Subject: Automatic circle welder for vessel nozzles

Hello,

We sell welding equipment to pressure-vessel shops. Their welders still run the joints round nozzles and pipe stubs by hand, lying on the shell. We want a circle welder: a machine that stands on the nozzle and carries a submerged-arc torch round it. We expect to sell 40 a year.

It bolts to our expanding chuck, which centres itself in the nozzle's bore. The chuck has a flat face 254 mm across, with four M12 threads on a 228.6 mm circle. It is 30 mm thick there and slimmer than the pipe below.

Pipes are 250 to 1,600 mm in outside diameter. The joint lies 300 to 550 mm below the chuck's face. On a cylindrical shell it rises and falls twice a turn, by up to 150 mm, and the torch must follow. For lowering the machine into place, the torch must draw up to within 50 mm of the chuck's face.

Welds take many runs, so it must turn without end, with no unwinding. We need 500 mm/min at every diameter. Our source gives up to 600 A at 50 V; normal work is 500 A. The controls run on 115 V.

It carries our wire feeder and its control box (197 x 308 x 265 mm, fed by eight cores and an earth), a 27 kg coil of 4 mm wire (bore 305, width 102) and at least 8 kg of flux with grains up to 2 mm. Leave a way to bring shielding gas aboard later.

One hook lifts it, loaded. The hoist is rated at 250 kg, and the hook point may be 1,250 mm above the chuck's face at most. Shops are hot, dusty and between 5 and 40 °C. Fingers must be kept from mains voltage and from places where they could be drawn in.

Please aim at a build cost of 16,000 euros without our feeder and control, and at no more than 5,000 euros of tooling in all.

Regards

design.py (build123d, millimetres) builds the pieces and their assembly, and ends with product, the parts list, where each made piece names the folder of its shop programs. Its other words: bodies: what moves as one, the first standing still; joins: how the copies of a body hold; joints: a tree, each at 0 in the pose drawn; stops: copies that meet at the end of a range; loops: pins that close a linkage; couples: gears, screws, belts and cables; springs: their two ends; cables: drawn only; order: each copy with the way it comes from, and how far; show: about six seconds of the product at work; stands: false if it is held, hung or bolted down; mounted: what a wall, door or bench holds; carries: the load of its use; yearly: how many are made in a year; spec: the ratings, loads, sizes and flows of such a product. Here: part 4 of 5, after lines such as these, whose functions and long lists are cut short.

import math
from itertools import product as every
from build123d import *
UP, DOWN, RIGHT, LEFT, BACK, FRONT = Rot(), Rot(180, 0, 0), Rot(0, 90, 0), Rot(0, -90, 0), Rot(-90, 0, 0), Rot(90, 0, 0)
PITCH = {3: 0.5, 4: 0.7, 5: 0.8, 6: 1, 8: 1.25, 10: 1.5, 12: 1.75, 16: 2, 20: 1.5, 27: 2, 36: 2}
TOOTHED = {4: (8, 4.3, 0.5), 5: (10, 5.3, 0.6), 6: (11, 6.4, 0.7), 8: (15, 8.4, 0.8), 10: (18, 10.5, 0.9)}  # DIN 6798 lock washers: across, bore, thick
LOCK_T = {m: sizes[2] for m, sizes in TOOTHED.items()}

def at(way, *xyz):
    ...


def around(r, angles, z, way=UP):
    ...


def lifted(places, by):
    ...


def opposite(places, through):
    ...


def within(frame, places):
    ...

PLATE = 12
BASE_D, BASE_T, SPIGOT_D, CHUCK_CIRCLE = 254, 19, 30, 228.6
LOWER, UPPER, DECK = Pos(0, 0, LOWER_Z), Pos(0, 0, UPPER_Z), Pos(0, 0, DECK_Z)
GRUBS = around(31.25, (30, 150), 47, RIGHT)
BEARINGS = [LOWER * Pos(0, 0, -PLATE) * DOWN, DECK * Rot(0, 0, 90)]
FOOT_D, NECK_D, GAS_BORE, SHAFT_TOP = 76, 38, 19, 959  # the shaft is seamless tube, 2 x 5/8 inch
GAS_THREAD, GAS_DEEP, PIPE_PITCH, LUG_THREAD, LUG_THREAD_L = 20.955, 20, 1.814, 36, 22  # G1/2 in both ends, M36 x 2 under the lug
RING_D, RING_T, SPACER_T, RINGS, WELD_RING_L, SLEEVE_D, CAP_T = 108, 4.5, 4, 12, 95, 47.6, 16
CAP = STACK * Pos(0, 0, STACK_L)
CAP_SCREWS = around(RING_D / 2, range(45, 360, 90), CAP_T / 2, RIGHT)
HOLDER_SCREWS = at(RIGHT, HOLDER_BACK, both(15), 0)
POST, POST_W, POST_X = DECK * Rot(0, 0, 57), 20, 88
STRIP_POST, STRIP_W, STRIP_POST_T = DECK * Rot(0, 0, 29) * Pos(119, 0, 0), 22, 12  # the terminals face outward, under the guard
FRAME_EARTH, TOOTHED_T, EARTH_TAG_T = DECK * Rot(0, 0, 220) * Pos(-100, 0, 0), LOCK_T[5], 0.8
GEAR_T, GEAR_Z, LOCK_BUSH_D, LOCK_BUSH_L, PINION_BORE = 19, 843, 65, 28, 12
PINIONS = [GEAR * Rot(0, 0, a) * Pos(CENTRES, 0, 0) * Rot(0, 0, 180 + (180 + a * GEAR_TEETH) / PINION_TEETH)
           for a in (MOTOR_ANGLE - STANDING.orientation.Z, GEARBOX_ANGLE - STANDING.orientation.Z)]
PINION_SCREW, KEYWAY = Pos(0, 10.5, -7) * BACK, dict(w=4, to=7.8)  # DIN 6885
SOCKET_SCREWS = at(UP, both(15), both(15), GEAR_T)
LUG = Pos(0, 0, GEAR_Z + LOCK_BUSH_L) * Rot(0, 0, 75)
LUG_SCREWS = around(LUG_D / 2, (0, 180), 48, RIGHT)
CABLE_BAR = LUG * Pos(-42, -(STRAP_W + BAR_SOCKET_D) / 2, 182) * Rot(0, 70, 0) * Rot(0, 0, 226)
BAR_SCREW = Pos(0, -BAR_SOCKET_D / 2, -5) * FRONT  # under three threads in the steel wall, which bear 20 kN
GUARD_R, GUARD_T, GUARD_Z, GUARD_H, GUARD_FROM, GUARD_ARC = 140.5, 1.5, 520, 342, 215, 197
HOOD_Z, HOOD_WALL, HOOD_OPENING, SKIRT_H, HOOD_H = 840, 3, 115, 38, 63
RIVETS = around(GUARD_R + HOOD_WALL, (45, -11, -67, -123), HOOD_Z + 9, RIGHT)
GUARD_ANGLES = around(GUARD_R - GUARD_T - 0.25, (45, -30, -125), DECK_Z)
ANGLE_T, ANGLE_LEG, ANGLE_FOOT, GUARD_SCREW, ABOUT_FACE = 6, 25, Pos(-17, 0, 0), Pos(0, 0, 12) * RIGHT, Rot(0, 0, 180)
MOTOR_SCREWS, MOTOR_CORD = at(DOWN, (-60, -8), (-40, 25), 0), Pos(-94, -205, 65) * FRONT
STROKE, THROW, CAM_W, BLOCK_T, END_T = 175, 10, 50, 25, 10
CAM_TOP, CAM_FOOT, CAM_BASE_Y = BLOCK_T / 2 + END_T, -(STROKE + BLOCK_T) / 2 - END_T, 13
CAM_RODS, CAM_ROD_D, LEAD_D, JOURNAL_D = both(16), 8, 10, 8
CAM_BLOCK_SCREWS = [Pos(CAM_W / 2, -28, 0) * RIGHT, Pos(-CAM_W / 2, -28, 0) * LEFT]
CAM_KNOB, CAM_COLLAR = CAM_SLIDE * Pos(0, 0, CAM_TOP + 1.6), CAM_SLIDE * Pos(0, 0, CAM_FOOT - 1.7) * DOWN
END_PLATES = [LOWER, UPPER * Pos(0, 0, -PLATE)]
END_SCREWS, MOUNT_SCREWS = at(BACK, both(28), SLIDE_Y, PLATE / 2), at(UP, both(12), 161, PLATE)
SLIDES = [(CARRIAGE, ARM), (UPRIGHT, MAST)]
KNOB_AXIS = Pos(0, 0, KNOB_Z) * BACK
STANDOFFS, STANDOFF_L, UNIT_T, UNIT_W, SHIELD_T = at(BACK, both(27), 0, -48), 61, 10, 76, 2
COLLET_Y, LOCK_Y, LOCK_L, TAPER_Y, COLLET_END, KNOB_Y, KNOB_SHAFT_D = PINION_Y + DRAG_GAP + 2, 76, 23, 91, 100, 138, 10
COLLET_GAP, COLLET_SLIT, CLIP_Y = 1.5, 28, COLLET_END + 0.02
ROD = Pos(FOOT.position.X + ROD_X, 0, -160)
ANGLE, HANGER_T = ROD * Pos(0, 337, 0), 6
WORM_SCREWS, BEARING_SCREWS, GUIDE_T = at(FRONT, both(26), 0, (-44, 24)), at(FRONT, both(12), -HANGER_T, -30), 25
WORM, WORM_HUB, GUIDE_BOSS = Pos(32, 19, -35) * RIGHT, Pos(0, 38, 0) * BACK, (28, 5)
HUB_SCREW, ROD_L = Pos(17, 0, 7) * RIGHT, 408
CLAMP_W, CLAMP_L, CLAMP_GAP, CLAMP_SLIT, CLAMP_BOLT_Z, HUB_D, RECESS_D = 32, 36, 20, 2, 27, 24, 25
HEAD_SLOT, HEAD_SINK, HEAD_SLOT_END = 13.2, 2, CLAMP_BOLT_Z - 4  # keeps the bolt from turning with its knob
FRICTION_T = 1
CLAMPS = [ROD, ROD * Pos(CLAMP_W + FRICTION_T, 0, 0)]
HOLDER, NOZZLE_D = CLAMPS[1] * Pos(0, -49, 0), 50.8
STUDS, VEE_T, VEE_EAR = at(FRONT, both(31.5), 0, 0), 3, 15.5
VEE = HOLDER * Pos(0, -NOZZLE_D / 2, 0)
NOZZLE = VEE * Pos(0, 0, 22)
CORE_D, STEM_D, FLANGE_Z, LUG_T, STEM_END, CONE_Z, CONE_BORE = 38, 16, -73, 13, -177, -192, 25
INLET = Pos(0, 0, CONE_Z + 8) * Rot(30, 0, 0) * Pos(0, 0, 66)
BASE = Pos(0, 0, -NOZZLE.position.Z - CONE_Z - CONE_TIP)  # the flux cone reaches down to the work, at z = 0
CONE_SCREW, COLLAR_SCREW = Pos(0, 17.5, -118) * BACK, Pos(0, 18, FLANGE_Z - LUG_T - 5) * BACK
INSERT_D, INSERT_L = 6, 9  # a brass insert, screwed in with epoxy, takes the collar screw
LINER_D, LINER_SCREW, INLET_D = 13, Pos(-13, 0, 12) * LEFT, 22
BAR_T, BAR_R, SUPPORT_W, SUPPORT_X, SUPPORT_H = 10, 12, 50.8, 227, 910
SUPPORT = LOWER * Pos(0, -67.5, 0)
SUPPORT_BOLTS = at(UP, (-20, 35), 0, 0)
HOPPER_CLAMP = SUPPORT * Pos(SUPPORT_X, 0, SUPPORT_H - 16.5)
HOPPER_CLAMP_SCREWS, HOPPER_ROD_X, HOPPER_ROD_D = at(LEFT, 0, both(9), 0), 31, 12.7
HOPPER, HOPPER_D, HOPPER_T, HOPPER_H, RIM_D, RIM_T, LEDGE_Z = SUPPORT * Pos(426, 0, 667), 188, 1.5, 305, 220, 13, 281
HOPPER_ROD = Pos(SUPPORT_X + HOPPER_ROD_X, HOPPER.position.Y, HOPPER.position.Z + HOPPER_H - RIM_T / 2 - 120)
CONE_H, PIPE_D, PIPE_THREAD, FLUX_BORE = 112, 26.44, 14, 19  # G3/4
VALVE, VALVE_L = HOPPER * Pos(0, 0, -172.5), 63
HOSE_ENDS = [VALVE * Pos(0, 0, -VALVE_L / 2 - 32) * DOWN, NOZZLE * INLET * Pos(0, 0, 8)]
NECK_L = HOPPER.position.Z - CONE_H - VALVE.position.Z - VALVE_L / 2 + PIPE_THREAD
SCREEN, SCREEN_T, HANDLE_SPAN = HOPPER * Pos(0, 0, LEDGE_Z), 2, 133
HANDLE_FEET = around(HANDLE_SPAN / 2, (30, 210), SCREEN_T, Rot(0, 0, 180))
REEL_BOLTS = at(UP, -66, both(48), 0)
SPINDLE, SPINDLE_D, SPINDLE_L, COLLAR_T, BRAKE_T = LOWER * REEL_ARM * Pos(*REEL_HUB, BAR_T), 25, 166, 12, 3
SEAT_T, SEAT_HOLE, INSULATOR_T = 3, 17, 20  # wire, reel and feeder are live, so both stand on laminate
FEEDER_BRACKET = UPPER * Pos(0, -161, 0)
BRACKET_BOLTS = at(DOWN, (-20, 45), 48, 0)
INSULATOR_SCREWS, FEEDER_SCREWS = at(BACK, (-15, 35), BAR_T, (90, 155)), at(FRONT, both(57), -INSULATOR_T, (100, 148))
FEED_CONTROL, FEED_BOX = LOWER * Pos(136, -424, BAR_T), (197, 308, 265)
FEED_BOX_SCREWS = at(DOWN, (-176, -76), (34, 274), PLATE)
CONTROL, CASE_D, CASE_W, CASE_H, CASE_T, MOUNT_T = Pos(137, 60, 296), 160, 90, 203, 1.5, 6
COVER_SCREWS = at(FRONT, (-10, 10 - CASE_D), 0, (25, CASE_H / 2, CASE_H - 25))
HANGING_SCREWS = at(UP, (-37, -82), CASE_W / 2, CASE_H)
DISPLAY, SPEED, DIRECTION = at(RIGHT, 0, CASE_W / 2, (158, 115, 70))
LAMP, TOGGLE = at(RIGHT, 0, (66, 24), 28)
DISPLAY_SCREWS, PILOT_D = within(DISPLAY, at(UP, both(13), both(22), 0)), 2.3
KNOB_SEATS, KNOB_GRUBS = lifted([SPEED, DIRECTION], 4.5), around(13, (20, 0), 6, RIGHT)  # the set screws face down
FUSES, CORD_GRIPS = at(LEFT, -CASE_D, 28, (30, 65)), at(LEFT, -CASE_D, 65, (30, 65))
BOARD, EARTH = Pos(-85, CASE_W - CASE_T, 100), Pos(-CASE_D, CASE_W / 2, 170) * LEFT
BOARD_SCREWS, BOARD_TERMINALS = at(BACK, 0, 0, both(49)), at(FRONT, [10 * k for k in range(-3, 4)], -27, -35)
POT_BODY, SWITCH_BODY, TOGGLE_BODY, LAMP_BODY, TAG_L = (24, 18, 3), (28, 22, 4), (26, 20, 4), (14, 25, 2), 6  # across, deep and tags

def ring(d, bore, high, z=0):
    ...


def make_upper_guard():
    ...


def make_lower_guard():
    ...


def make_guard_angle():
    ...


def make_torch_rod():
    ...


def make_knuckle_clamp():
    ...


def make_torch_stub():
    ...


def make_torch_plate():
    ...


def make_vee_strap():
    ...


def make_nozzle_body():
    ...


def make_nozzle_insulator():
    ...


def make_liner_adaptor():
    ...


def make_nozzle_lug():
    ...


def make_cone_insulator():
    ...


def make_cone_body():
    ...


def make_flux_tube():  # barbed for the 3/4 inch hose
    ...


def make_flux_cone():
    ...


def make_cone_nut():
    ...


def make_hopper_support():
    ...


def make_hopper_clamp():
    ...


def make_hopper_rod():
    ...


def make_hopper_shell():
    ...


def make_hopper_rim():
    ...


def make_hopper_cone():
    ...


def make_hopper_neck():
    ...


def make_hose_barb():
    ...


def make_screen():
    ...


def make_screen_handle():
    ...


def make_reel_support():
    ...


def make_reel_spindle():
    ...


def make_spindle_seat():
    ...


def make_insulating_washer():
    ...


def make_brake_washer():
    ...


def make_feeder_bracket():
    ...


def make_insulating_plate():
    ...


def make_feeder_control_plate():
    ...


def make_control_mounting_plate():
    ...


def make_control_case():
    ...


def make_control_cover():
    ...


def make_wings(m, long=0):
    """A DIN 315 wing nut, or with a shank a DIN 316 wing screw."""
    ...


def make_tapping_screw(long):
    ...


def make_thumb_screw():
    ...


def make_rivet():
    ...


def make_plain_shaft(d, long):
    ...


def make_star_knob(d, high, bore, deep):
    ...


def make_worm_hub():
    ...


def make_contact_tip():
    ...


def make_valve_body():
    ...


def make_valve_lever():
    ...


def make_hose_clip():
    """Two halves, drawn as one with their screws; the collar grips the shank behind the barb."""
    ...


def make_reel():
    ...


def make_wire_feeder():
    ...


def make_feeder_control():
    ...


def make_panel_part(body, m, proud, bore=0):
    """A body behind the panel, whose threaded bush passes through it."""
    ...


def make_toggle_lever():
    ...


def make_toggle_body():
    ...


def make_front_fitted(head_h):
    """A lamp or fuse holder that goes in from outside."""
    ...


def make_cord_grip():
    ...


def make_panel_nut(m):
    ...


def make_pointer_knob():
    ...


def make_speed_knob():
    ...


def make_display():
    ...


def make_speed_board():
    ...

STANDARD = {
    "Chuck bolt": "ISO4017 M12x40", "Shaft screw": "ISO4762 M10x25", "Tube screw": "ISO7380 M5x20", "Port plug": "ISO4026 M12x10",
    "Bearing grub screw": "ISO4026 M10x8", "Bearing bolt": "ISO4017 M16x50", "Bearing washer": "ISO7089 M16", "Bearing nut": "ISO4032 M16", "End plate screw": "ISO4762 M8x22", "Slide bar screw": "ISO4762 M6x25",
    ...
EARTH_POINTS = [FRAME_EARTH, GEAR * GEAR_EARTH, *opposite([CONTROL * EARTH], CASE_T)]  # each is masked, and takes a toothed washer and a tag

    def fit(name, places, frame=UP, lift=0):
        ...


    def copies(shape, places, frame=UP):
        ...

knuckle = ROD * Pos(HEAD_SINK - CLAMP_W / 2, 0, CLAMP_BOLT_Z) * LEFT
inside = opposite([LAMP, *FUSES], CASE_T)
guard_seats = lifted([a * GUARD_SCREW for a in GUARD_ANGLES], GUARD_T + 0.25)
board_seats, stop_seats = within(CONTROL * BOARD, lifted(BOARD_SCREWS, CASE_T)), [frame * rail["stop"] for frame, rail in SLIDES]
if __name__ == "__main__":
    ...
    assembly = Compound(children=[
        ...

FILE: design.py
        ANGLE * WORM * make_plain_shaft(KNOB_SHAFT_D, 32),  # Worm shaft-1
        ANGLE * WORM_HUB * make_worm_hub(),  # Worm hub-1
        *fit("Worm box screw", WORM_SCREWS, ANGLE, HANGER_T),  # Worm box screw
        *fit("Hub screw", [HUB_SCREW], ANGLE * WORM_HUB),  # Hub screw
        ROD * make_torch_rod(),  # Torch rod-1
        *copies(make_knuckle_clamp(), CLAMPS),  # Knuckle clamp
        *fit("Knuckle bolt", [knuckle]),  # Knuckle bolt
        opposite([knuckle], CLAMP_W - HEAD_SINK)[0] * ring(CLAMP_L, 8.4, FRICTION_T),  # Friction washer-1
        opposite([knuckle], 2 * CLAMP_W + FRICTION_T - HEAD_SINK)[0] * make_star_knob(54, 22, 8, 22),  # Knuckle knob-1

        HOLDER * make_torch_stub(),  # Torch stub-1
        HOLDER * make_torch_plate(),  # Torch plate-1
        *fit("Stub screw", [FRONT], HOLDER),  # Stub screw
        *fit("Strap stud", opposite(STUDS, PLATE), HOLDER),  # Strap stud
        VEE * make_vee_strap(),  # Vee strap-1
        *copies(make_wings(6), [p * Rot(0, 0, 90) for p in lifted(STUDS, VEE_EAR + VEE_T / 2)], VEE),  # Wing nut
        NOZZLE * make_nozzle_body(),  # Nozzle body-1
        NOZZLE * make_nozzle_insulator(),  # Nozzle insulator-1
        NOZZLE * make_liner_adaptor(),  # Liner adaptor-1
        *fit("Liner screw", [LINER_SCREW], NOZZLE, 1.2),  # Liner screw
        NOZZLE * Pos(0, 0, FLANGE_Z - LUG_T) * make_nozzle_lug(),  # Nozzle lug-1
        NOZZLE * make_cone_insulator(),  # Cone insulator-1
        NOZZLE * COLLAR_SCREW * Pos(0, 0, -0.5) * ring(INSERT_D, 4, INSERT_L, -INSERT_L),  # Collar insert-1
        *fit("Collar screw", [COLLAR_SCREW], NOZZLE),  # Collar screw
        NOZZLE * Pos(0, 0, STEM_END) * make_contact_tip(),  # Contact tip-1
        NOZZLE * make_cone_body(),  # Cone body-1
        NOZZLE * INLET * make_flux_tube(),  # Flux tube-1
        NOZZLE * CONE_SCREW * Pos(0, 0, 4.95) * make_thumb_screw(),  # Thumb screw-1
        NOZZLE * Pos(0, 0, CONE_Z) * make_flux_cone(),  # Flux cone-1
        NOZZLE * Pos(0, 0, CONE_Z) * make_cone_nut(),  # Cone nut-1
        SUPPORT * make_hopper_support(),  # Hopper support-1
        *fit("Support bolt", SUPPORT_BOLTS, SUPPORT, BAR_T + PLATE),  # Support bolt
        *fit("Support nut", opposite(SUPPORT_BOLTS, PLATE), SUPPORT),  # Support nut
        HOPPER_CLAMP * make_hopper_clamp(),  # Hopper clamp-1
        *fit("Hopper clamp screw", HOPPER_CLAMP_SCREWS, HOPPER_CLAMP, BAR_T),  # Hopper clamp screw
        HOPPER_CLAMP * Pos(HOPPER_ROD_X, -HOPPER_ROD_D / 2 - 16, 0) * FRONT * Rot(0, 0, 120) * make_wings(8, 16),  # Hopper wing screw-1
        HOPPER_ROD * make_hopper_rod(),  # Hopper rod-1
        HOPPER * make_hopper_shell(),  # Hopper shell-1
        HOPPER * make_hopper_rim(),  # Hopper rim-1
        HOPPER * Pos(0, 0, -CONE_H) * make_hopper_cone(),  # Hopper cone-1
        HOPPER * Pos(0, 0, -CONE_H) * make_hopper_neck(),  # Hopper neck-1
        SCREEN * make_screen(),  # Screen-1
        SCREEN * HANDLE_FEET[0] * make_screen_handle(),  # Screen handle-1
        VALVE * make_valve_body(),  # Valve body-1
        VALVE * make_valve_lever(),  # Valve lever-1
        VALVE * Pos(0, 0, -VALVE_L / 2) * make_hose_barb(),  # Hose barb-1
        *copies(make_hose_clip(), HOSE_ENDS),  # Hose clip
        LOWER * make_reel_support(),  # Reel support-1
        *fit("Reel bolt", REEL_BOLTS, LOWER, BAR_T),  # Reel bolt
        *fit("Reel nut", opposite(REEL_BOLTS, PLATE), LOWER),  # Reel nut
        SPINDLE * make_reel_spindle(),  # Reel spindle-1
        SPINDLE * make_brake_washer(),  # Brake washer-1
        SPINDLE * make_reel(),  # Reel-1
        SPINDLE * ring(37, 13, 3, SPINDLE_L),  # Reel washer-1
        SPINDLE * make_spindle_seat(),  # Spindle seat-1
        SPINDLE * make_insulating_washer(),  # Insulating washer-1
        *fit("Spindle washer", at(DOWN, 0, 0, -BAR_T - SEAT_T), SPINDLE),  # Spindle washer
        *fit("Spindle bolt", at(DOWN, 0, 0, -BAR_T - SEAT_T - 2.5) + at(UP, 0, 0, SPINDLE_L + 3), SPINDLE),  # Spindle bolt
        FEEDER_BRACKET * make_feeder_bracket(),  # Feeder bracket-1
        *fit("Bracket bolt", BRACKET_BOLTS, FEEDER_BRACKET, BAR_T),  # Bracket bolt
        *fit("Bracket nut", opposite(BRACKET_BOLTS, PLATE), FEEDER_BRACKET),  # Bracket nut
        FEEDER_BRACKET * make_insulating_plate(),  # Insulating plate-1
        *fit("Insulator screw", INSULATOR_SCREWS, FEEDER_BRACKET),  # Insulator screw
        FEEDER_BRACKET * make_wire_feeder(),  # Wire feeder-1
        *fit("Feeder screw", FEEDER_SCREWS, FEEDER_BRACKET, 8),  # Feeder screw
        FEED_CONTROL * make_feeder_control_plate(),  # Feeder control plate-1
        FEED_CONTROL * make_feeder_control(),  # Feeder control-1
        *fit("Feeder control screw", FEED_BOX_SCREWS, FEED_CONTROL, PLATE),  # Feeder control screw
        END_PLATES[1] * Pos(0, 0, -MOUNT_T) * make_control_mounting_plate(),  # Control mounting plate-1
        *fit("Mounting screw", opposite(MOUNT_SCREWS, PLATE + MOUNT_T), END_PLATES[1]),  # Mounting screw
        CONTROL * make_control_case(),  # Control case-1
        CONTROL * make_control_cover(),  # Control cover-1
        *copies(make_tapping_screw(6.5), COVER_SCREWS, CONTROL),  # Cover screw
        *fit("Hanging screw", HANGING_SCREWS, CONTROL, MOUNT_T),  # Hanging screw
        *fit("Hanging nut", opposite(HANGING_SCREWS, CASE_T), CONTROL),  # Hanging nut
        CONTROL * BOARD * make_speed_board(),  # Speed board-1
        *copies(ring(*TOOTHED[4]), board_seats),  # Board lock washer
        *fit("Board screw", board_seats, lift=LOCK_T[4]),  # Board screw
        *fit("Earth screw", [EARTH], CONTROL),  # Earth screw
        *fit("Earth nut", EARTH_POINTS[2:], lift=TOOTHED_T + EARTH_TAG_T),  # Earth nut
        CONTROL * DISPLAY * make_display(),  # Display-1
        *copies(make_tapping_screw(13), lifted(DISPLAY_SCREWS, 6), CONTROL),  # Display screw
        CONTROL * SPEED * make_panel_part(POT_BODY, 10, 4, 6),  # Potentiometer-1
        CONTROL * SPEED * Pos(0, 0, 4) * make_plain_shaft(6, 12),  # Potentiometer shaft-1
        CONTROL * KNOB_SEATS[0] * make_speed_knob(),  # Speed knob-1
        CONTROL * DIRECTION * make_panel_part(SWITCH_BODY, 10, 4, 6),  # Direction switch-1
        CONTROL * DIRECTION * Pos(0, 0, 4) * make_plain_shaft(6, 12),  # Direction shaft-1
        CONTROL * KNOB_SEATS[1] * make_pointer_knob(),  # Direction knob-1
        *fit("Control knob screw", [seat * p for seat, p in zip(KNOB_SEATS, KNOB_GRUBS)], CONTROL, -2),  # Control knob screw
        *copies(make_panel_nut(10), [SPEED, DIRECTION], CONTROL),  # Small panel nut
        CONTROL * TOGGLE * make_toggle_body(),  # Toggle switch-1
        CONTROL * TOGGLE * Pos(0, 0, 6) * make_toggle_lever(),  # Toggle lever-1
        CONTROL * LAMP * make_front_fitted(8),  # Lamp-1
        *copies(make_front_fitted(12), FUSES, CONTROL),  # Fuse holder
        *copies(make_panel_nut(12), [TOGGLE, *inside], CONTROL),  # Panel nut
        *copies(make_cord_grip(), CORD_GRIPS, CONTROL),  # Cord grip
        *copies(make_guard_angle(), [a * ABOUT_FACE for a in GUARD_ANGLES]),  # Guard angle
        *fit("Guard angle screw", [a * ANGLE_FOOT for a in GUARD_ANGLES], lift=ANGLE_T),  # Guard angle screw
        Pos(0, 0, GUARD_Z) * make_lower_guard(),  # Lower guard-1
        Pos(0, 0, HOOD_Z) * make_upper_guard(),  # Upper guard-1
        *copies(make_rivet(), RIVETS),  # Guard rivet
        *copies(ring(*TOOTHED[6]), guard_seats),  # Guard lock washer
        *fit("Guard screw", guard_seats, lift=LOCK_T[6]),  # Guard screw
    ])
    for copy in assembly.children:
        copy.move(BASE)

ALU, STEEL, SHEET, FREE, BRASS, PHENOLIC = "aluminium 6061-T6", "mild steel S235", "steel DC01", "free-cutting steel 11SMnPb30", "brass C360", "phenolic laminate"
MADE = {  # material and finish: pieces
    (ALU, "aluminium"): ["Base plate", "Housing tube", "Lower plate", "Top plate", "Brush post", "Terminal post", "Guard angle", "Gear tray", "Drive plate", "Drive end plate", "Cam end plate", "Cam base",
                         "Slide end plate", "Slide bar", "Carriage plate", "Upright carriage", "Arm rail", "Mast rail", "Standoff", "Pinion plate", "Lock knob", "Arm bar",
                         "Attachment block", "Strip keeper", "Knuckle clamp", "Torch plate", "Hopper clamp", "Feeder control plate", "Control mounting plate"],
    ("aluminium 7075-T6", "aluminium"): ["Large gear"],
    ("alloy steel 42CrMo4", "bright steel"): ["Pinion"],  # bought quenched and tempered
    ("structural steel S355", "bright steel"): ["Shaft", "Shaft foot"],
    ("steel C45", "bright steel"): ["Pinion shaft", "Arm rack", "Mast rack"],
    ("stainless steel 304", "stainless steel"): ["Cam rod", "Cam scale", "Torch rod", "Screen", "Screen handle"],
    (FREE, "blackened steel"): ["Lead screw", "Cam collar", "Link spacer", "Torch stub", "Reel spindle"],
    (STEEL, "zinc steel"): ["Lug sleeve", "Lug strap", "Bar socket", "Cable bar", "Cable hook", "Motor bracket", "Link tube", "Spring anchor", "Hanger angle", "Vee strap"],
    (STEEL, "dark grey paint"): ["Hopper support", "Reel support", "Feeder bracket"],
    (STEEL, "#b5261e paint"): ["Hopper rod", "Hopper rim", "Hopper neck"],
    (SHEET, "#b5261e paint"): ["Hopper shell", "Hopper cone"],
    (SHEET, "light grey paint"): ["Lower guard", "Back cover", "Side cover", "Pinion shield", "Control case", "Control cover"],
    (BRASS, "brass"): ["Control ring", "Welding ring", "Brush bar", "Cam block", "Collet", "Rod guide", "Nozzle body", "Liner adaptor", "Cone nut", "Hose barb", "Flux tube"],
    ("brass CC754S", "brass"): ["Cone body"],
    ("copper", "copper"): ["Welding stud", "Nozzle lug", "Flux cone"],
    (PHENOLIC, "#7a4a26 plastic"): ["Ring spacer", "Barrier disc", "Collector cap", "Collector floor", "Collector sleeve", "Bolt sleeve", "Stud sleeve", "Brush pad", "Brush block",
                                    "Nozzle insulator", "Cone insulator", "Brake washer", "Spindle seat", "Insulating washer", "Insulating plate"],
    ("acetal (POM)", "white plastic"): ["Housing bush", "Lift drum", "Mast drum"],
    ("PA12", "light grey plastic"): ["Upper guard", "Wheel guard"]}


def male(d, start, end, pitch=None):
    return {"male": True, "d": d, "pitch": pitch or PITCH[d], "from": [0, 0, start], "to": [0, 0, end]}


def female(d, deep, places=(UP,), pitch=None):
    return [{"male": False, "d": d, "pitch": pitch or PITCH[d], "from": point(p, UP), "to": point(p * Pos(0, 0, -deep), UP)} for p in places]


def left_hand(thread):
    return {**thread, "hand": "left"}


def point(place, frame=BASE):
    return [round(v, 4) for v in (frame * place).position]


def way(place):
    return [round(v, 6) for v in place.z_axis.direction]


def unit(name, material, **parts):
    """The parts of one bought unit: finish, grams and threads of each."""
    return {part.replace("_", " "): {"bought": name, "material": "steel" if finish == "bright steel" else material, "finish": finish, "grams": grams, **({"threads": threads} if threads else {})}
            for part, (finish, grams, *threads) in parts.items()}

BOUGHT = {
    **{name: {"bought": size} for name, size in STANDARD.items()},
    "O-ring": {"bought": "ORING 45x3"}, "Shaft clip": {"bought": "DIN6799 8"}, "Wing nut": {"bought": "DIN315 M6"},
    "Cover screw": {"bought": "TAPPING 2.9x6.5"}, "Display screw": {"bought": "TAPPING 2.9x13"},
    **{f"{name}-pin socket": {"bought": f"flanged circular socket, {pins} pins, 250 V 13 A", "finish": "aluminium", "grams": 45, "threads": female(3, 4, lifted(SOCKET_SCREWS, -GEAR_T))}
       for name, pins in (("Nine", 9), ("Four", 4))},
    **unit("gas inlet fitting G1/2 to 5/8-18", "brass", Gas_fitting=("brass", 60, male(GAS_THREAD, 0, -12, PIPE_PITCH))),
    **unit("hexagon socket pipe plug G1/2", "brass", Shaft_plug=("brass", 30, male(GAS_THREAD, 0, -12, PIPE_PITCH))),
    **unit("two-bolt flange bearing, bore 50, bolts 157 apart, 35 kN", "cast iron", Bearing_housing=("dark grey paint", 1850), Bearing_ring=("bright steel", 350, *female(10, 6.25, GRUBS))),
    **unit("keyless locking bush 38 x 65, six M6 screws, 500 N m", "steel", Keyless_bush=("bright steel", 400)),
    **unit("brush holder with two sprung 38 x 19 copper-graphite brushes, 200 A", "brass", Brush_holder=("brass", 450, *female(6, 12, HOLDER_SCREWS)), Welding_brush=("black", 90)),
    **unit("cartridge brush 3.2 x 3.2 with knurled holder, spring and cap, 5 A", "brass", Control_brush=("brass", 6)),
    **unit("angled crimp lug for 185 mm2 cable, hole 10.5", "copper", Cable_lug=("copper", 110)),
    **unit("rubber grommet for a 28 mm hole, 28 x 22, 12 mm panel", "rubber", Grommet=("black rubber", 6)),
    **unit("rubber grommet for a 32 mm hole, 32 x 25, 12 mm panel", "rubber", Lead_grommet=("black rubber", 7)),
    **unit("rubber grommet for a 32 mm hole, 32 x 25, 19 mm panel", "rubber", Gear_grommet=("black rubber", 10)),
    **unit("square nut M8, DIN 557", "zinc steel", Rail_stop_nut=("zinc steel", 6, *female(8, 6.5, [DOWN]))),
    **unit("toothed lock washer DIN 6798 A 5.3", "zinc steel", Toothed_washer=("zinc steel", 0.3)),
    **{f"{name} lock washer": {"bought": f"toothed lock washer DIN 6798 A {TOOTHED[m][1]}", "material": "zinc steel", "finish": "zinc steel", "grams": grams}  # under short screws
       for name, m, grams in (("Terminal", 10, 1.2), ("Stop", 8, 0.8), ("Anchor", 6, 0.4), ("Guard", 6, 0.4), ("Cover", 5, 0.3), ("Rail end", 5, 0.3), ("Strip", 5, 0.3), ("Board", 4, 0.2))},
    **unit("crimp ring terminal M5, 1.5-2.5 mm2", "copper", Earth_tag=("tin", 0.8)),
    **unit("disc spring DIN 2093 C, 20 x 10.2 x 0.5, 254 N", "spring steel", Drag_spring=("blackened steel", 0.9)),
    **unit("friction washer 36 x 8.4 x 1, brake lining", "bakelite", Friction_washer=("dark grey plastic", 2)),
    **unit("barrier terminal strip, 14 ways, 300 V 20 A", "bakelite", Terminal_strip=("black plastic", 70)),

    **unit("right-angle worm gear motor 90 V DC 62 W, 7.2 rpm, 28 N m", "aluminium", Gearmotor=("dark grey paint", 6500, *female(6, 15, MOTOR_SCREWS)), Gearmotor_shaft=("bright steel", 50)),
    **unit("right-angle worm gearbox 5:1", "aluminium", Gearbox=("dark grey paint", 2300), Gearbox_input=("bright steel", 60), Gearbox_output=("bright steel", 130)),
    **unit("self-locking worm gear box 40:1, hollow shaft 22", "aluminium", Worm_box=("aluminium", 350, *female(5, 11, WORM_SCREWS)), Worm_shaft=("bright steel", 30),
           Worm_hub=("bright steel", 120, *female(6, 6, [HUB_SCREW]))),
    **unit("fluted knob 45, bore 8", "bakelite", Cam_knob=("black plastic", 35, *female(4, 6, at(RIGHT, 10, 0, 7)))),
    **unit("five-arm hand knob 60, bore 10", "aluminium", Star_knob=("aluminium", 65, *female(5, 10, at(RIGHT, 15, 0, 8)))),
    **unit("five-arm hand knob 54, tapped M8 through", "aluminium", Knuckle_knob=("aluminium", 50, *female(8, 22, [DOWN]))),
    **unit("rod end M10, male, right-hand, bore 10, 14 kN", "zinc steel", Rod_end=("zinc steel", 37, male(10, -19, -48)), Rod_end_ball=("chrome", 17)),
    **unit("rod end M10, male, left-hand, bore 10, 14 kN", "zinc steel", Left_rod_end=("zinc steel", 37, left_hand(male(10, -19, -48))), Left_rod_end_ball=("chrome", 17)),
    **unit("thin nut M10, left-hand, DIN 439", "zinc steel", Left_link_nut=("zinc steel", 6, left_hand(*female(10, 5, [DOWN])))),
    **unit("vee guide wheel W3, ball bearing, on fixed stud M10", "bearing steel", Large_stud=("bright steel", 30, male(10, 0, -11)), Large_wheel=("bright steel", 130)),
    **unit("vee guide wheel W3, ball bearing, on eccentric stud M10", "bearing steel", Large_eccentric_stud=("bright steel", 30, male(10, 0, -11)), Large_eccentric_wheel=("bright steel", 130)),
    **unit("vee guide wheel W2, ball bearing, on fixed stud M6", "bearing steel", Small_stud=("bright steel", 70, male(6, 0, -11)), Small_wheel=("bright steel", 40)),
    **unit("vee guide wheel W2, ball bearing, on eccentric stud M6", "bearing steel", Small_eccentric_stud=("bright steel", 70, male(6, 0, -11)), Small_eccentric_wheel=("bright steel", 40)),
    **unit("hardened vee track T3, 343 long", "hardened steel", Slide_way=("bright steel", 420)),
    **unit("hardened vee track T2, 1016 long", "hardened steel", Arm_way=("bright steel", 445)),
    **unit("hardened vee track T2, 838 long", "hardened steel", Mast_way=("bright steel", 365)),
    **{name: {"bought": "shoulder screw 12 x 60, M10, ISO 7379, 12.9", "material": "alloy steel 12.9", "finish": "blackened steel", "grams": 76, "threads": [male(10, -3, -16)]}
       for name in ("Lift drum screw", "Mast drum screw")},
    **unit("laminated long-life constant-force spring 73 N, 4 strips 50.8 x 0.3", "stainless spring steel 301", Lift_spring_coil=("stainless steel", 280), Lift_spring=("stainless steel", 70)),
    **unit("constant-force strip spring 105 N, 50.8 x 0.55", "stainless spring steel 301", Mast_spring_coil=("stainless steel", 290), Mast_spring=("stainless steel", 98)),
    **unit("wing screw M10 x 16, DIN 316", "zinc steel", Hanger_wing_screw=("zinc steel", 40, male(10, 0, -16))),
    **unit("wing screw M8 x 16, DIN 316", "zinc steel", Hopper_wing_screw=("zinc steel", 22, male(8, 0, -16))),
    **unit("screw-in threaded insert, M4 inside, M6 outside, 9 long", "brass", Collar_insert=("brass", 1.2, male(INSERT_D, 0, -INSERT_L), *female(4, INSERT_L))),
    **unit("knurled thumb screw M5 x 10", "brass", Thumb_screw=("brass", 6, male(5, 0, -10))),
    **unit("hose clamp in two halves with collar, for 25.4 hose on a 22 shank, two M5 screws", "aluminium", Hose_clip=("aluminium", 29)),
    **unit("contact tip for 4 mm wire, M10, 600 A", "copper", Contact_tip=("copper", 32, male(10, 10, 0))),
    **unit("ball valve G3/4, female, lever, DN 20", "brass", Valve_lever=("red", 70),
           Valve_body=("nickel", 270, *female(PIPE_D, PIPE_THREAD, [w * Pos(0, 0, VALVE_L / 2) for w in (UP, DOWN)], PIPE_PITCH))),
    **unit("wire reel for 27 kg coils 305 x 102, front flange held by its hand ring, bore 25", "steel", Reel=("dark grey paint", 5500)),
    **unit("thick washer DIN 7349 M6, 17 x 6.4 x 3", "zinc steel", Anchor_washer=("zinc steel", 4.6)),
    **unit("large washer ISO 7093 M12", "zinc steel", Reel_washer=("zinc steel", 22)),
    **unit("submerged-arc wire feeder, 90 V DC, wire 1.6 to 5.6", "aluminium", Wire_feeder=("#6b6f73 paint", 11000)),
    **unit("wire feeder control 115 V, 600 A, with meters and breaker", "steel", Feeder_control=("light grey paint", 11500, *female(6, 12, FEED_BOX_SCREWS))),
    **unit("isolated DC motor speed controller, 115 V in, 0 to 90 V out, current limit set to 0.9 A", "aluminium", Speed_board=("green plastic", 250, *female(4, 5, BOARD_SCREWS))),
    **unit("digital panel meter with bezel, 4 digits, 115 V AC supply, scaled 0 to 100 V DC input", "ABS", Display=("black plastic", 30)),
    **unit("ten-turn potentiometer 5k, M10 bush", "steel", Potentiometer=("zinc steel", 25, male(10, -CASE_T, 4, 0.75)), Potentiometer_shaft=("bright steel", 4)),
    **unit("skirted knob 38, bore 6, tapped M3", "ABS", Speed_knob=("black plastic", 15, *female(3, 10, KNOB_GRUBS[:1]))),
    **unit("rotary switch forward-brake-reverse, 2 poles, 250 V 6 A, with 50 ohm 10 W brake resistor", "PA6",
           Direction_switch=("black plastic", 35, male(10, -CASE_T, 4, 0.75)), Direction_shaft=("bright steel", 4)),
    **unit("pointer knob, bore 6, tapped M3", "ABS", Direction_knob=("black plastic", 8, *female(3, 10, KNOB_GRUBS[1:]))),
    **unit("two-pole mains toggle switch, 12 mm bush, 10 A 250 V", "brass", Toggle_switch=("nickel", 25, male(12, -CASE_T, 9, 1)), Toggle_lever=("chrome", 5)),
    **unit("panel indicator lamp 12 mm, neon, 115 V AC", "PC", Lamp=("red plastic", 15, male(12, 0, -26, 1))),
    **unit("panel fuse holder M12 with 5 x 20 fuse (2 A mains, 1 A slow armature), 250 V", "bakelite", Fuse_holder=("black plastic", 10, male(12, 0, -26, 1))),
    **unit("panel nut M10 x 0.75", "brass", Small_panel_nut=("nickel", 2, *female(10, 2.5, [DOWN], 0.75))),
    **unit("panel nut M12 x 1", "brass", Panel_nut=("nickel", 2, *female(12, 2.5, [DOWN], 1))),
    **unit("strain relief bush for 8 mm cord, hole 15", "PA6", Cord_grip=("black plastic", 2)),
    **unit("1/8 inch dome blind rivet, grip 4.5", "aluminium", Guard_rivet=("aluminium", 0.4))}
PIECES = {**{name: {"folder": name.lower().replace(" ", "_"), "material": material, "finish": finish} for (material, finish), names in MADE.items() for name in names}, **BOUGHT}
for name in ("Lift spring", "Mast spring", "Drag spring"):
    PIECES[name]["flexible"] = True
PIECES["Guard rivet"]["set"] = True
for name, threads in {
        "Shaft": [male(LUG_THREAD, SHAFT_TOP, SHAFT_TOP - LUG_THREAD_L - 4), *female(GAS_THREAD, GAS_DEEP, [Pos(0, 0, SHAFT_TOP), Pos(0, 0, BASE_T - 5) * DOWN], PIPE_PITCH)],
        "Lug sleeve": female(LUG_THREAD, LUG_THREAD_L, at(UP, 0, 0, SHAFT_TOP - LUG.position.Z)),
        "Lead screw": [male(LEAD_D, CAM_FOOT + END_T + 0.2, CAM_TOP - END_T - 0.2)], "Cam block": female(LEAD_D, BLOCK_T, at(UP, 0, 0, BLOCK_T / 2)),
        "Collet": [male(20, COLLET_Y, TAPER_Y - 6.5)], "Lock knob": female(20, TAPER_Y - 4 - LOCK_Y, at(DOWN, 0, 0, LOCK_Y)),
        "Pinion plate": female(20, UNIT_T, lifted([KNOB_AXIS], STANDOFF_L + UNIT_T)), "Liner adaptor": [male(16, -4, -24)], "Nozzle body": female(16, 18, at(UP, 0, 0, -8)),
        "Hopper neck": [male(PIPE_D, PIPE_THREAD + 4 - NECK_L, -NECK_L, PIPE_PITCH)],
        "Hose barb": [male(PIPE_D, PIPE_THREAD, -4, PIPE_PITCH)], "Torch plate": female(6, PLATE, STUDS),
        "Flux cone": [male(27, 8, -17)], "Cone nut": female(27, 16), "Cone body": female(27, 10, at(DOWN, 0, 0, CONE_Z))}.items():
    PIECES[name]["threads"] = threads

BODIES = {"frame": []}
PX, NX, PY, NY, PZ, NZ = (way(w) for w in (RIGHT, LEFT, BACK, FRONT, UP, DOWN))


def named(*items):
    """Copies from "Base plate" (the only one), "Tube screw 1-4" or "Pinion 2"."""
    names = []
    for item in items:
        name, _, numbers = item.rpartition(" ") if item[-1].isdigit() else (item, "", "1")
        first, last = (numbers.split("-") * 2)[:2]
        names += [f"{name}-{k}" for k in range(int(first), int(last) + 1)]
    return names


def on(body, *items):
    BODIES.setdefault(body, []).extend(named(*items))
    return named(*items)


def put(body, come, travel, *items, also=(), **more):
    return {"put": [*on(body, *items), *also], **({"from": come, "travel": travel} if come else {}), **more}


def first(body, *items, also=()):
    return put(body, None, 0, *items, also=also)


def each(body, name, places, travel, start=1):
    return [put(body, way(p), travel, f"{name} {k}") for k, p in enumerate(places, start)]


def round_corner(body, item, side, rise):
    """In from the side, then up or down."""
    return put(body, None, 0, item, path=[[0, 0, rise], [90 * v for v in way(side)]])


def group(name, come, travel, *steps):
    return [{"group": name, "steps": list(steps)}, {"put": ["@" + name], "from": come, "travel": travel}]


def wheels(body, size, come, numbers):
    kinds = size, f"{size} eccentric"
    return put(body, come, 15, *(f"{kind} stud {k}" for kind, k in every(kinds, numbers)), also=[c for kind, k in every(kinds, numbers) for c in on(f"{kind.lower()} wheel {k}", f"{kind} wheel {k}")])


def earthing(body, k, last):
    come = way(EARTH_POINTS[k - 1])
    return [put(body, come, 12, name) for name in (f"Toothed washer {k}", f"Earth tag {k}", last)]


def rail_group(body, name, k, racks, come):
    return group(body, come, 1100, first(body, f"{name} rail"), put(body, PY, 10, f"{name} way 1-2", f"{name} rack"),
                 put(body, PY, 15, f"Rail way screw {24 * k - 23}-{24 * k}"), put(body, NY, 40, f"Rack screw {racks}"))


def pinion_unit(body, knob, k):
    pair = f"{2 * k - 1}-{2 * k}"
    return [*group(knob, PY, 60, first(body, f"Pinion plate {k}"), put(body, PY, 40, f"Collet {k}"), put(body, NY, 15, f"Collet nut {k}"), put(body, PY, 40, f"Pinion shield {k}"),
                   put(knob.replace("knob", "lock"), PY, 30, f"Lock knob {k}"), put(body, NY, 5, f"Drag washer {k}"), put(body, NY, 5, f"Drag spring {k}"),
                   put(knob, NY, 125, f"Pinion shaft {k}"), put(knob, way(SLIDES[k - 1][0] * LEFT), 20, f"Shaft clip {k}"),
                   put(knob, PY, 25, f"Star knob {k}"), put(knob, way(SLIDES[k - 1][0] * RIGHT), 12, f"Knob screw {k}")),
            put(body, PY, 30, f"Shield screw {pair}")]


H, F, RUBBER = "housing", "frame", "black rubber"
ORDER = [
    first(F, "Base plate"), *group("shaft", PZ, 10, first(F, "Shaft"), put(F, NZ, 65, "Shaft foot")), put(F, NZ, 40, "Shaft screw 1-4", "Shaft plug"), put(F, PZ, 45, "Chuck bolt 1-4"),
    put(H, PZ, 900, "Bearing housing 1", also=on(F, "Bearing ring 1")), put(F, PZ, 820, "O-ring 1"), put(F, PZ, 480, "O-ring 2"),
    *group("housing", PZ, 850, first(H, "Housing tube"), put(H, NZ, 45, "Housing bush 1"), put(H, PZ, 45, "Housing bush 2"), put(H, NX, 15, "Port plug"),
           put(H, NZ, 10, "Lower plate"), put(H, PZ, 10, "Top plate"), put(H, NZ, 25, "Tube screw 1-4"), put(H, PZ, 25, "Tube screw 5-8"),
           *group("slide bar", PY, 200, first(H, "Slide bar"), put(H, NY, 10, "Slide end plate 1-2"), put(H, PY, 30, "Slide bar screw 1-4"),
                  put(H, PY, 10, "Slide way 1-2"), put(H, PY, 25, "Way screw 1-10")),
           put(H, NZ, 25, "End plate screw 1-2"), put(H, PZ, 25, "End plate screw 3-4")),
    put(H, PZ, 440, "Bearing housing 2", also=on(F, "Bearing ring 2")), *each(F, "Bearing grub screw", [b * p for b in BEARINGS for p in GRUBS], 100),
    *(round_corner(H, f"Bearing {name} {k}", b * p, rise) for name, rise in (("bolt", -66), ("washer", 25), ("nut", 25))
      for k, (b, p) in enumerate(every(BEARINGS, around(0, (0, 180), 0, RIGHT)), 1)),
    put(F, PZ, 380, "Collector floor"),
    *group("collector", PZ, 370, first(F, "Welding ring"), put(F, PZ, 30, "Welding stud"), put(F, PZ, 205, "Collector sleeve"), put(F, PZ, 125, "Stud sleeve"),
           put(F, PZ, 10, "Bolt sleeve 1-2"), put(F, PZ, 125, "Barrier disc"),
           *(put(F, PZ, 125, f"{name} {k}") for k in range(1, RINGS + 1) for name in ("Control ring", "Ring spacer")),
           put(F, PZ, 20, "Collector cap"), put(F, PZ, 5, "Tie washer 1-2"), put(F, PZ, 155, "Tie bolt 1-2"), put(F, PZ, 10, "Cable lug 1"),
           put(F, PZ, 35, "Terminal washer 1"), put(F, PZ, 35, "Terminal lock washer 1"), put(F, PZ, 35, "Welding terminal bolt 1")),
    *each(F, "Cap set screw", within(CAP, CAP_SCREWS), 40),
    put(H, PZ, 18, "Grommet", "Lead grommet"), *earthing(H, 1, "Frame earth screw"),
    *group("welding brushes", PX, 70, first(H, "Brush bar"), put(H, NX, 10, "Brush holder 1-3", "Welding brush 1-6"), put(H, PX, 35, "Holder screw 1-6"),
           put(H, PZ, 30, "Cable lug 2"), put(H, PZ, 5, "Terminal washer 2"), put(H, PZ, 5, "Terminal lock washer 2"), put(H, PZ, 30, "Welding terminal bolt 2"),
           put(H, NZ, 5, "Brush pad"), put(H, NZ, 40, "Brush bar screw 1-2")),
    put(H, NZ, 35, "Pad screw 1-2"),
    *group("control brushes", way(POST * RIGHT), 30, first(H, "Brush block"), put(H, way(POST * RIGHT), 35, f"Control brush 1-{RINGS}"), put(H, way(POST * RIGHT), 15, "Brush post"),
           put(H, way(POST * RIGHT), 5, "Brush block washer 1-2"), put(H, way(POST * RIGHT), 40, "Brush block screw 1-2")),
    put(H, way(STRIP_POST * RIGHT), 35, "Terminal post"), put(H, NZ, 35, "Post screw", "Terminal post screw"),
    put(H, way(STRIP_POST * RIGHT), 25, "Terminal strip"), put(H, way(STRIP_POST * RIGHT), 25, "Terminal strip screw 1-2"),
    *group("drive", PZ, 340, first(H, "Drive plate"), put(H, NY, 10, "Drive end plate"), put(H, NY, 30, "Drive end screw 1-3"),
           put(H, PX, 60, "Adjusting bolt 1-4"), put(H, NX, 45, "Adjusting nut 1-4"), put(H, NX, 35, "Adjusting nut 5-8"),
           put(H, PX, 10, "Gearbox", also=on("gearbox input", "Gearbox input") + on("cam", "Gearbox output")), put(H, PX, 35, "Gearbox screw 1-4"),
           put(H, NX, 12, "Gearbox washer 1-4"), put(H, NX, 12, "Gearbox nut 1-4"), put(H, NX, 5, "Side cover"), put(H, NX, 5, "Cover lock washer 1-2"),
           put(H, NX, 15, "Drive cover screw 1-2"), put(H, PZ, 305, "Back cover"), put(H, PX, 5, "Cover lock washer 3-4"), put(H, PX, 15, "Drive cover screw 3-4")),
    put(H, NZ, 35, "Drive plate screw 1-3", "Drive end screw 4-5"),
    *group("motor", NX, 30, first(H, "Gearmotor", also=on("motor shaft", "Gearmotor shaft")), put(H, NZ, 10, "Motor bracket"), put(H, NZ, 30, "Motor screw 1-4")),
    put(H, NX, 15, "Adjusting nut 9-12"), put(H, PZ, 45, "Gear tray"), put(H, PZ, 5, "Cover lock washer 5-6"), put(H, PZ, 15, "Drive cover screw 5-6"),
    *(step for k, body in ((1, "motor shaft"), (2, "gearbox input"))
      for step in (put(body, PZ, 35, f"Pinion {k}"), put(body, way(PINIONS[k - 1] * PINION_SCREW), 8, f"Pinion set screw {k}"))),
    *group("gear", PZ, 125, first(F, "Large gear"), put(F, NZ, 40, "Nine-pin socket", "Four-pin socket"), put(F, PZ, 30, "Socket screw 1-8"),
           put(F, PZ, 25, "Gear grommet"), *earthing(F, 2, "Gear earth screw")),
    put(F, PZ, 140, "Keyless bush"), put(F, PZ, 15, "Gas fitting"),
    *group("feeder", NY, 70, first(H, "Feeder bracket"), put(H, NY, 5, "Insulating plate"), put(H, PY, 30, "Insulator screw 1-4"), put(H, NY, 10, "Wire feeder"), put(H, NY, 20, "Feeder screw 1-4")),
    put(H, NZ, 40, "Bracket bolt 1-2"), round_corner(H, "Bracket nut 1", LEFT, 15), round_corner(H, "Bracket nut 2", RIGHT, 15),
    *(round_corner(H, f"{name} {k}", a * RIGHT, rise) for k, a in enumerate(GUARD_ANGLES, 1) for name, rise in (("Guard angle", 5), ("Guard angle screw", 35))),
    *group("guard", PZ, 480, first(H, "Lower guard"), put(H, PZ, 30, "Upper guard"), *each(H, "Guard rivet", RIVETS, 10)),
    *(step for name in ("Guard lock washer", "Guard screw") for step in each(H, name, [a * GUARD_SCREW for a in GUARD_ANGLES], 12)),
    *group("carriage", NZ, 270, first("carriage", "Carriage plate"), put("carriage", PY, 10, "Standoff 1-2"), put("carriage", NY, 30, "Standoff screw 1-2"),
           wheels("carriage", "Large", NY, (1, 2)), wheels("carriage", "Small", PY, (1, 2))),
    put(H, NX, 12, "Lift stop 3-4"), put(H, PX, 12, "Lift stop 1-2"),
    put("carriage", PY, 10, "Spring anchor"), put("carriage", PY, 20, "Anchor screw 1-2"),
    *(step for k in (1, 2) for step in group(f"lift spring {k}", PX, 70, first(H, f"Lift drum {k}"), put(H, NX, 60, f"Lift spring coil {k}", f"Lift spring {k}"))),
    put(H, PX, 80, "Lift drum screw 1-2"), put("carriage", NX, 120, "Anchor washer"), put("carriage", None, 0, "Anchor lock washer", path=[[0, -5, 0], [-120, 0, 0]]),
    put("carriage", None, 0, "Anchor bolt", path=[[0, -12.5, 0], [0, 0, 96], [120, 0, 0]]),
    put("carriage", PX, 80, "Wheel guard 1"), put("carriage", NX, 80, "Wheel guard 2"), put("carriage", NY, 45, "Wheel guard screw 1-4"),
    *group("cam", PY, 35, first("cam", "Cam block"), put("cam screw", PZ, 140, "Lead screw"), put("cam slide", PZ, 125, "Cam rod 1-2"), put("cam slide", PZ, 35, "Cam end plate 1"),
           put("cam slide", NZ, 25, "Cam end plate 2"), put("cam slide", NY, 10, "Cam rod screw 1-4"), put("cam slide", PY, 10, "Cam base"), put("cam slide", PY, 25, "Cam base screw 1-4"),
           put("cam slide", PX, 5, "Cam scale"), put("cam screw", PZ, 22, "Cam washer 1"), put("cam screw", NZ, 12, "Cam washer 2"), put("cam screw", PZ, 20, "Cam knob"),
           put("cam screw", NZ, 12, "Cam collar"), *each("cam screw", "Cam knob screw", [k * RIGHT for k in (CAM_KNOB, CAM_COLLAR)], 8)),
    *each("cam", "Cam block screw", CAM_BLOCK_SCREWS, 20),
    put("cam slide", PY, 5, "Link washer 1"), put("cam slide", PY, 5, "Link washer 2"), put("carriage", PY, 5, "Link spacer"),
    *group("link", PY, 10, first("link", "Link tube"), put("link", PZ, 5, "Link nut"), put("link", PZ, 25, "Rod end", also=on("cam slide", "Rod end ball")),
           put("link", NZ, 5, "Left link nut"), put("link", NZ, 25, "Left rod end", also=on("carriage", "Left rod end ball"))),
    put("cam slide", PY, 35, "Crank pin"), put("carriage", PY, 95, "Link bolt"),
    *rail_group("arm", "Arm", 1, "1-8", PX), put("arm", NX, 35, "Rail stop nut 1"), put("arm", NZ, 5, "Stop lock washer 1"), put("arm", NZ, 15, "Rail stop 1"),
    *pinion_unit("carriage", "arm knob", 1),
    *group("upright carriage", PX, 25, first("arm", "Upright carriage"), put("arm", PY, 10, "Standoff 3-4"), put("arm", NY, 30, "Standoff screw 3-4"),
           wheels("arm", "Small", PY, (3, 4)), put("arm", NY, 10, "Arm bar"), put("arm", NY, 35, "Arm bar screw 1-3")),

    put("arm", NY, 5, "Rail end lock washer 1-2"), put("arm", NY, 25, "Rail end screw 1-2"),
    *rail_group("mast", "Mast", 2, "9-15", NZ), put("mast", PZ, 35, "Rail stop nut 2"), put("mast", NX, 5, "Stop lock washer 2"), put("mast", NX, 15, "Rail stop 2"),
    *pinion_unit("arm", "mast knob", 2),
    put("mast", NZ, 25, "Attachment block"), put("mast", NY, 5, "Rail end lock washer 3-4"), put("mast", NY, 25, "Rail end screw 3-4"),
    put("mast", PX, 5, "Strip keeper"), put("mast", PX, 25, "Keeper screw 1-2"),
    *group("mast spring", PY, 70, first("arm", "Mast drum"), put("arm", NY, 60, "Mast spring coil", "Mast spring")),
    put("arm", PY, 80, "Mast drum screw"), put("mast", PX, 5, "Strip lock washer 1-2"), put("mast", PX, 12, "Strip screw 1-2"),
    *group("angle adjuster", NZ, 10, first("mast", "Hanger angle"), put("mast", PY, 10, "Worm box", also=on("worm", "Worm shaft") + on("torch", "Worm hub")),
           put("mast", NY, 20, "Worm box screw 1-4"), put("mast", NY, 10, "Rod guide"), put("mast", NY, 35, "Guide screw 1-2"),
           put("worm", PX, 25, "Star knob 3"), put("worm", way(WORM * RIGHT), 12, "Knob screw 3")),
    put("mast", NZ, 20, "Hanger wing screw"), put("torch", NY, 95, "Torch rod"), put("torch", PX, 10, "Hub screw"),
    *group("knuckle", NY, 40, first("torch", "Knuckle clamp 1"), put("torch", PX, 5, "Friction washer"), put("nozzle", PX, 5, "Knuckle clamp 2"), put("torch", NX, 95, "Knuckle bolt"),
           put("torch", PX, 30, "Knuckle knob"),
           *group("torch plate", NY, 40, first("nozzle", "Torch plate"), put("nozzle", PY, 5, "Torch stub"), put("nozzle", NY, 35, "Stub screw"), put("nozzle", NY, 15, "Strap stud 1-2"))),
    *group("gun", NY, 60, first("nozzle", "Nozzle body"), put("nozzle", NZ, 110, "Nozzle lug"), put("nozzle", PZ, 55, "Nozzle insulator"), put("nozzle", PZ, 25, "Liner adaptor"), put("nozzle", NX, 10, "Liner screw"),
           put("nozzle", NZ, 95, "Cone insulator"), put("nozzle", PY, 12, "Collar insert"), put("nozzle", PY, 12, "Collar screw"), put("nozzle", NZ, 12, "Contact tip"),
           *group("cone body", NZ, 120, first("nozzle", "Cone body"), put("nozzle", way(INLET), 22, "Flux tube"), put("nozzle", way(INLET), 40, "Hose clip 2")), put("nozzle", PY, 12, "Thumb screw"),
           put("nozzle", NZ, 30, "Cone nut"), put("nozzle", NZ, 35, "Flux cone")),
    put("nozzle", NY, 25, "Vee strap"), put("nozzle", NY, 20, "Wing nut 1-2"),
    *group("rotation control", PX, 190, first(H, "Control mounting plate"), put(H, NZ, 5, "Control cover"), put(H, PZ, 20, "Hanging screw 1-2"), put(H, NZ, 12, "Hanging nut 1-2"),
           *group("control case", PY, 95, first(H, "Control case"), put(H, PX, 25, "Display"), put(H, PX, 16, "Display screw 1-4"),
                  put(H, NX, 20, "Potentiometer", also=on("speed knob", "Potentiometer shaft")), put(H, NX, 20, "Direction switch", also=on("direction knob", "Direction shaft")),
                  put(H, NX, 30, "Toggle switch", also=on("toggle", "Toggle lever")), put(H, PX, 30, "Small panel nut 1-2", "Panel nut 1"), put("speed knob", PX, 15, "Speed knob"),
                  put("direction knob", PX, 15, "Direction knob"), put("speed knob", way(SPEED * KNOB_GRUBS[0]), 12, "Control knob screw 1"),
                  put("direction knob", NZ, 12, "Control knob screw 2"), put(H, PX, 40, "Lamp"), put(H, NX, 35, "Panel nut 2"), put(H, NX, 35, "Fuse holder 1-2", "Cord grip 1-2", "Earth screw"),
                  put(H, PX, 35, "Panel nut 3-4"), *earthing(H, 3, "Earth nut"), put(H, PZ, 160, "Speed board"), put(H, PY, 5, "Board lock washer 1-2"), put(H, PY, 10, "Board screw 1-2")),
           put(H, NY, 10, "Cover screw 1-6")),
    put(H, NZ, 20, "Mounting screw 1-2"),

    put(H, PZ, 25, "Reel support"), round_corner(H, "Reel bolt 1", FRONT, 40), round_corner(H, "Reel bolt 2", LEFT, 40), put(H, NZ, 22, "Reel nut 1-2"),
    put(H, NY, 30, "Hopper support"), put(H, NY, 30, "Feeder control plate"), put(H, PZ, 50, "Support bolt 1-2"), put(H, NZ, 15, "Support nut 1-2"),
    put(H, PZ, 20, "Feeder control"), put(H, NZ, 25, "Feeder control screw 1-4"), put(H, way(SPINDLE), 15, "Spindle seat"),
    put(H, way(SPINDLE), 5, "Reel spindle"), put(H, way(SPINDLE * DOWN), 5, "Insulating washer"), put(H, way(SPINDLE * DOWN), 5, "Spindle washer"), put(H, way(SPINDLE * DOWN), 40, "Spindle bolt 1"),
    put(H, way(SPINDLE), 160, "Brake washer"), put("reel", way(SPINDLE), 160, "Reel"), put(H, way(SPINDLE), 5, "Reel washer"), put(H, way(SPINDLE), 40, "Spindle bolt 2"),
    put(H, PX, 10, "Hopper clamp"), put(H, NX, 30, "Hopper clamp screw 1-2"),
    *group("hopper", PZ, 70, first(H, "Hopper cone"), put(H, NZ, 10, "Hopper neck"), put(H, PZ, 10, "Hopper shell"), put(H, PZ, 20, "Hopper rim"), put(H, NX, 10, "Hopper rod"),
           put(H, NZ, 20, "Valve body", also=on("valve lever", "Valve lever")), put(H, NZ, 20, "Hose barb"), put(H, NZ, 40, "Hose clip 1")),
    put(H, NY, 15, "Hopper wing screw"),
    *group("screen", PZ, 30, first(H, "Screen"), put(H, PZ, 5, "Screen handle")),
    *group("lug", PZ, 120, first(F, "Lug sleeve"), put(F, PZ, 85, "Lug strap"), put(F, way(LUG * FRONT), 10, "Bar socket")),
    *each(F, "Lug screw", within(LUG, LUG_SCREWS), 25),
    *group("cable bar", way(CABLE_BAR), 70, first(F, "Cable bar"), put(F, way(CABLE_BAR * LEFT), 10, "Cable hook")),
    *group("cable bar screw", way(CABLE_BAR * BAR_SCREW), 12, first(F, "Cable bar screw"), put(F, way(CABLE_BAR * BAR_SCREW * DOWN), 12, "Cable bar lock nut"))]


def hinge(name, parent, body, place, **more):
    return {"name": name, "type": "hinge", "on": parent, "moves": body, "at": point(place), "axis": way(place), **more}


def slide(name, parent, body, place, ends, **more):
    return {**hinge(name, parent, body, place, **more), "type": "slide", "range": ends}


def racking(name, parent, rail, frame, ends, k):
    """A rail, the knob that moves it, and the lock that is slackened first."""
    knob, lock, axis = f"{rail} knob", f"{rail} lock", frame * KNOB_AXIS
    return [slide(name, parent, rail, frame * RIGHT, ends, after={lock: 180}),
            hinge(knob, parent, knob, axis, after={lock: 180}, holds_by=named(f"Collet {k}", f"Pinion shaft {k}")),
            hinge(lock, parent, lock, axis, type="screw", pitch=PITCH[20], range=[0, (CLIP_Y - LOCK_Y - LOCK_L) / PITCH[20] * 360])]


def joined(how, *pairs):
    return [[a, b, how] for first_item, second in pairs for a, b in every(named(first_item), named(second))]


def cable(d, finish, *stations):
    return {"d": d, "finish": finish, "through": [[body, point(p), way(p)] for body, p in stations]}


def lead(d, finish, start, end, *between):
    """A wire on the housing, out of one place and into another."""
    return cable(d, finish, *((H, p) for p in (start, *between, end * DOWN)))


def aim(x, y, z, *direction):
    return Plane((x, y, z), z_dir=direction).location
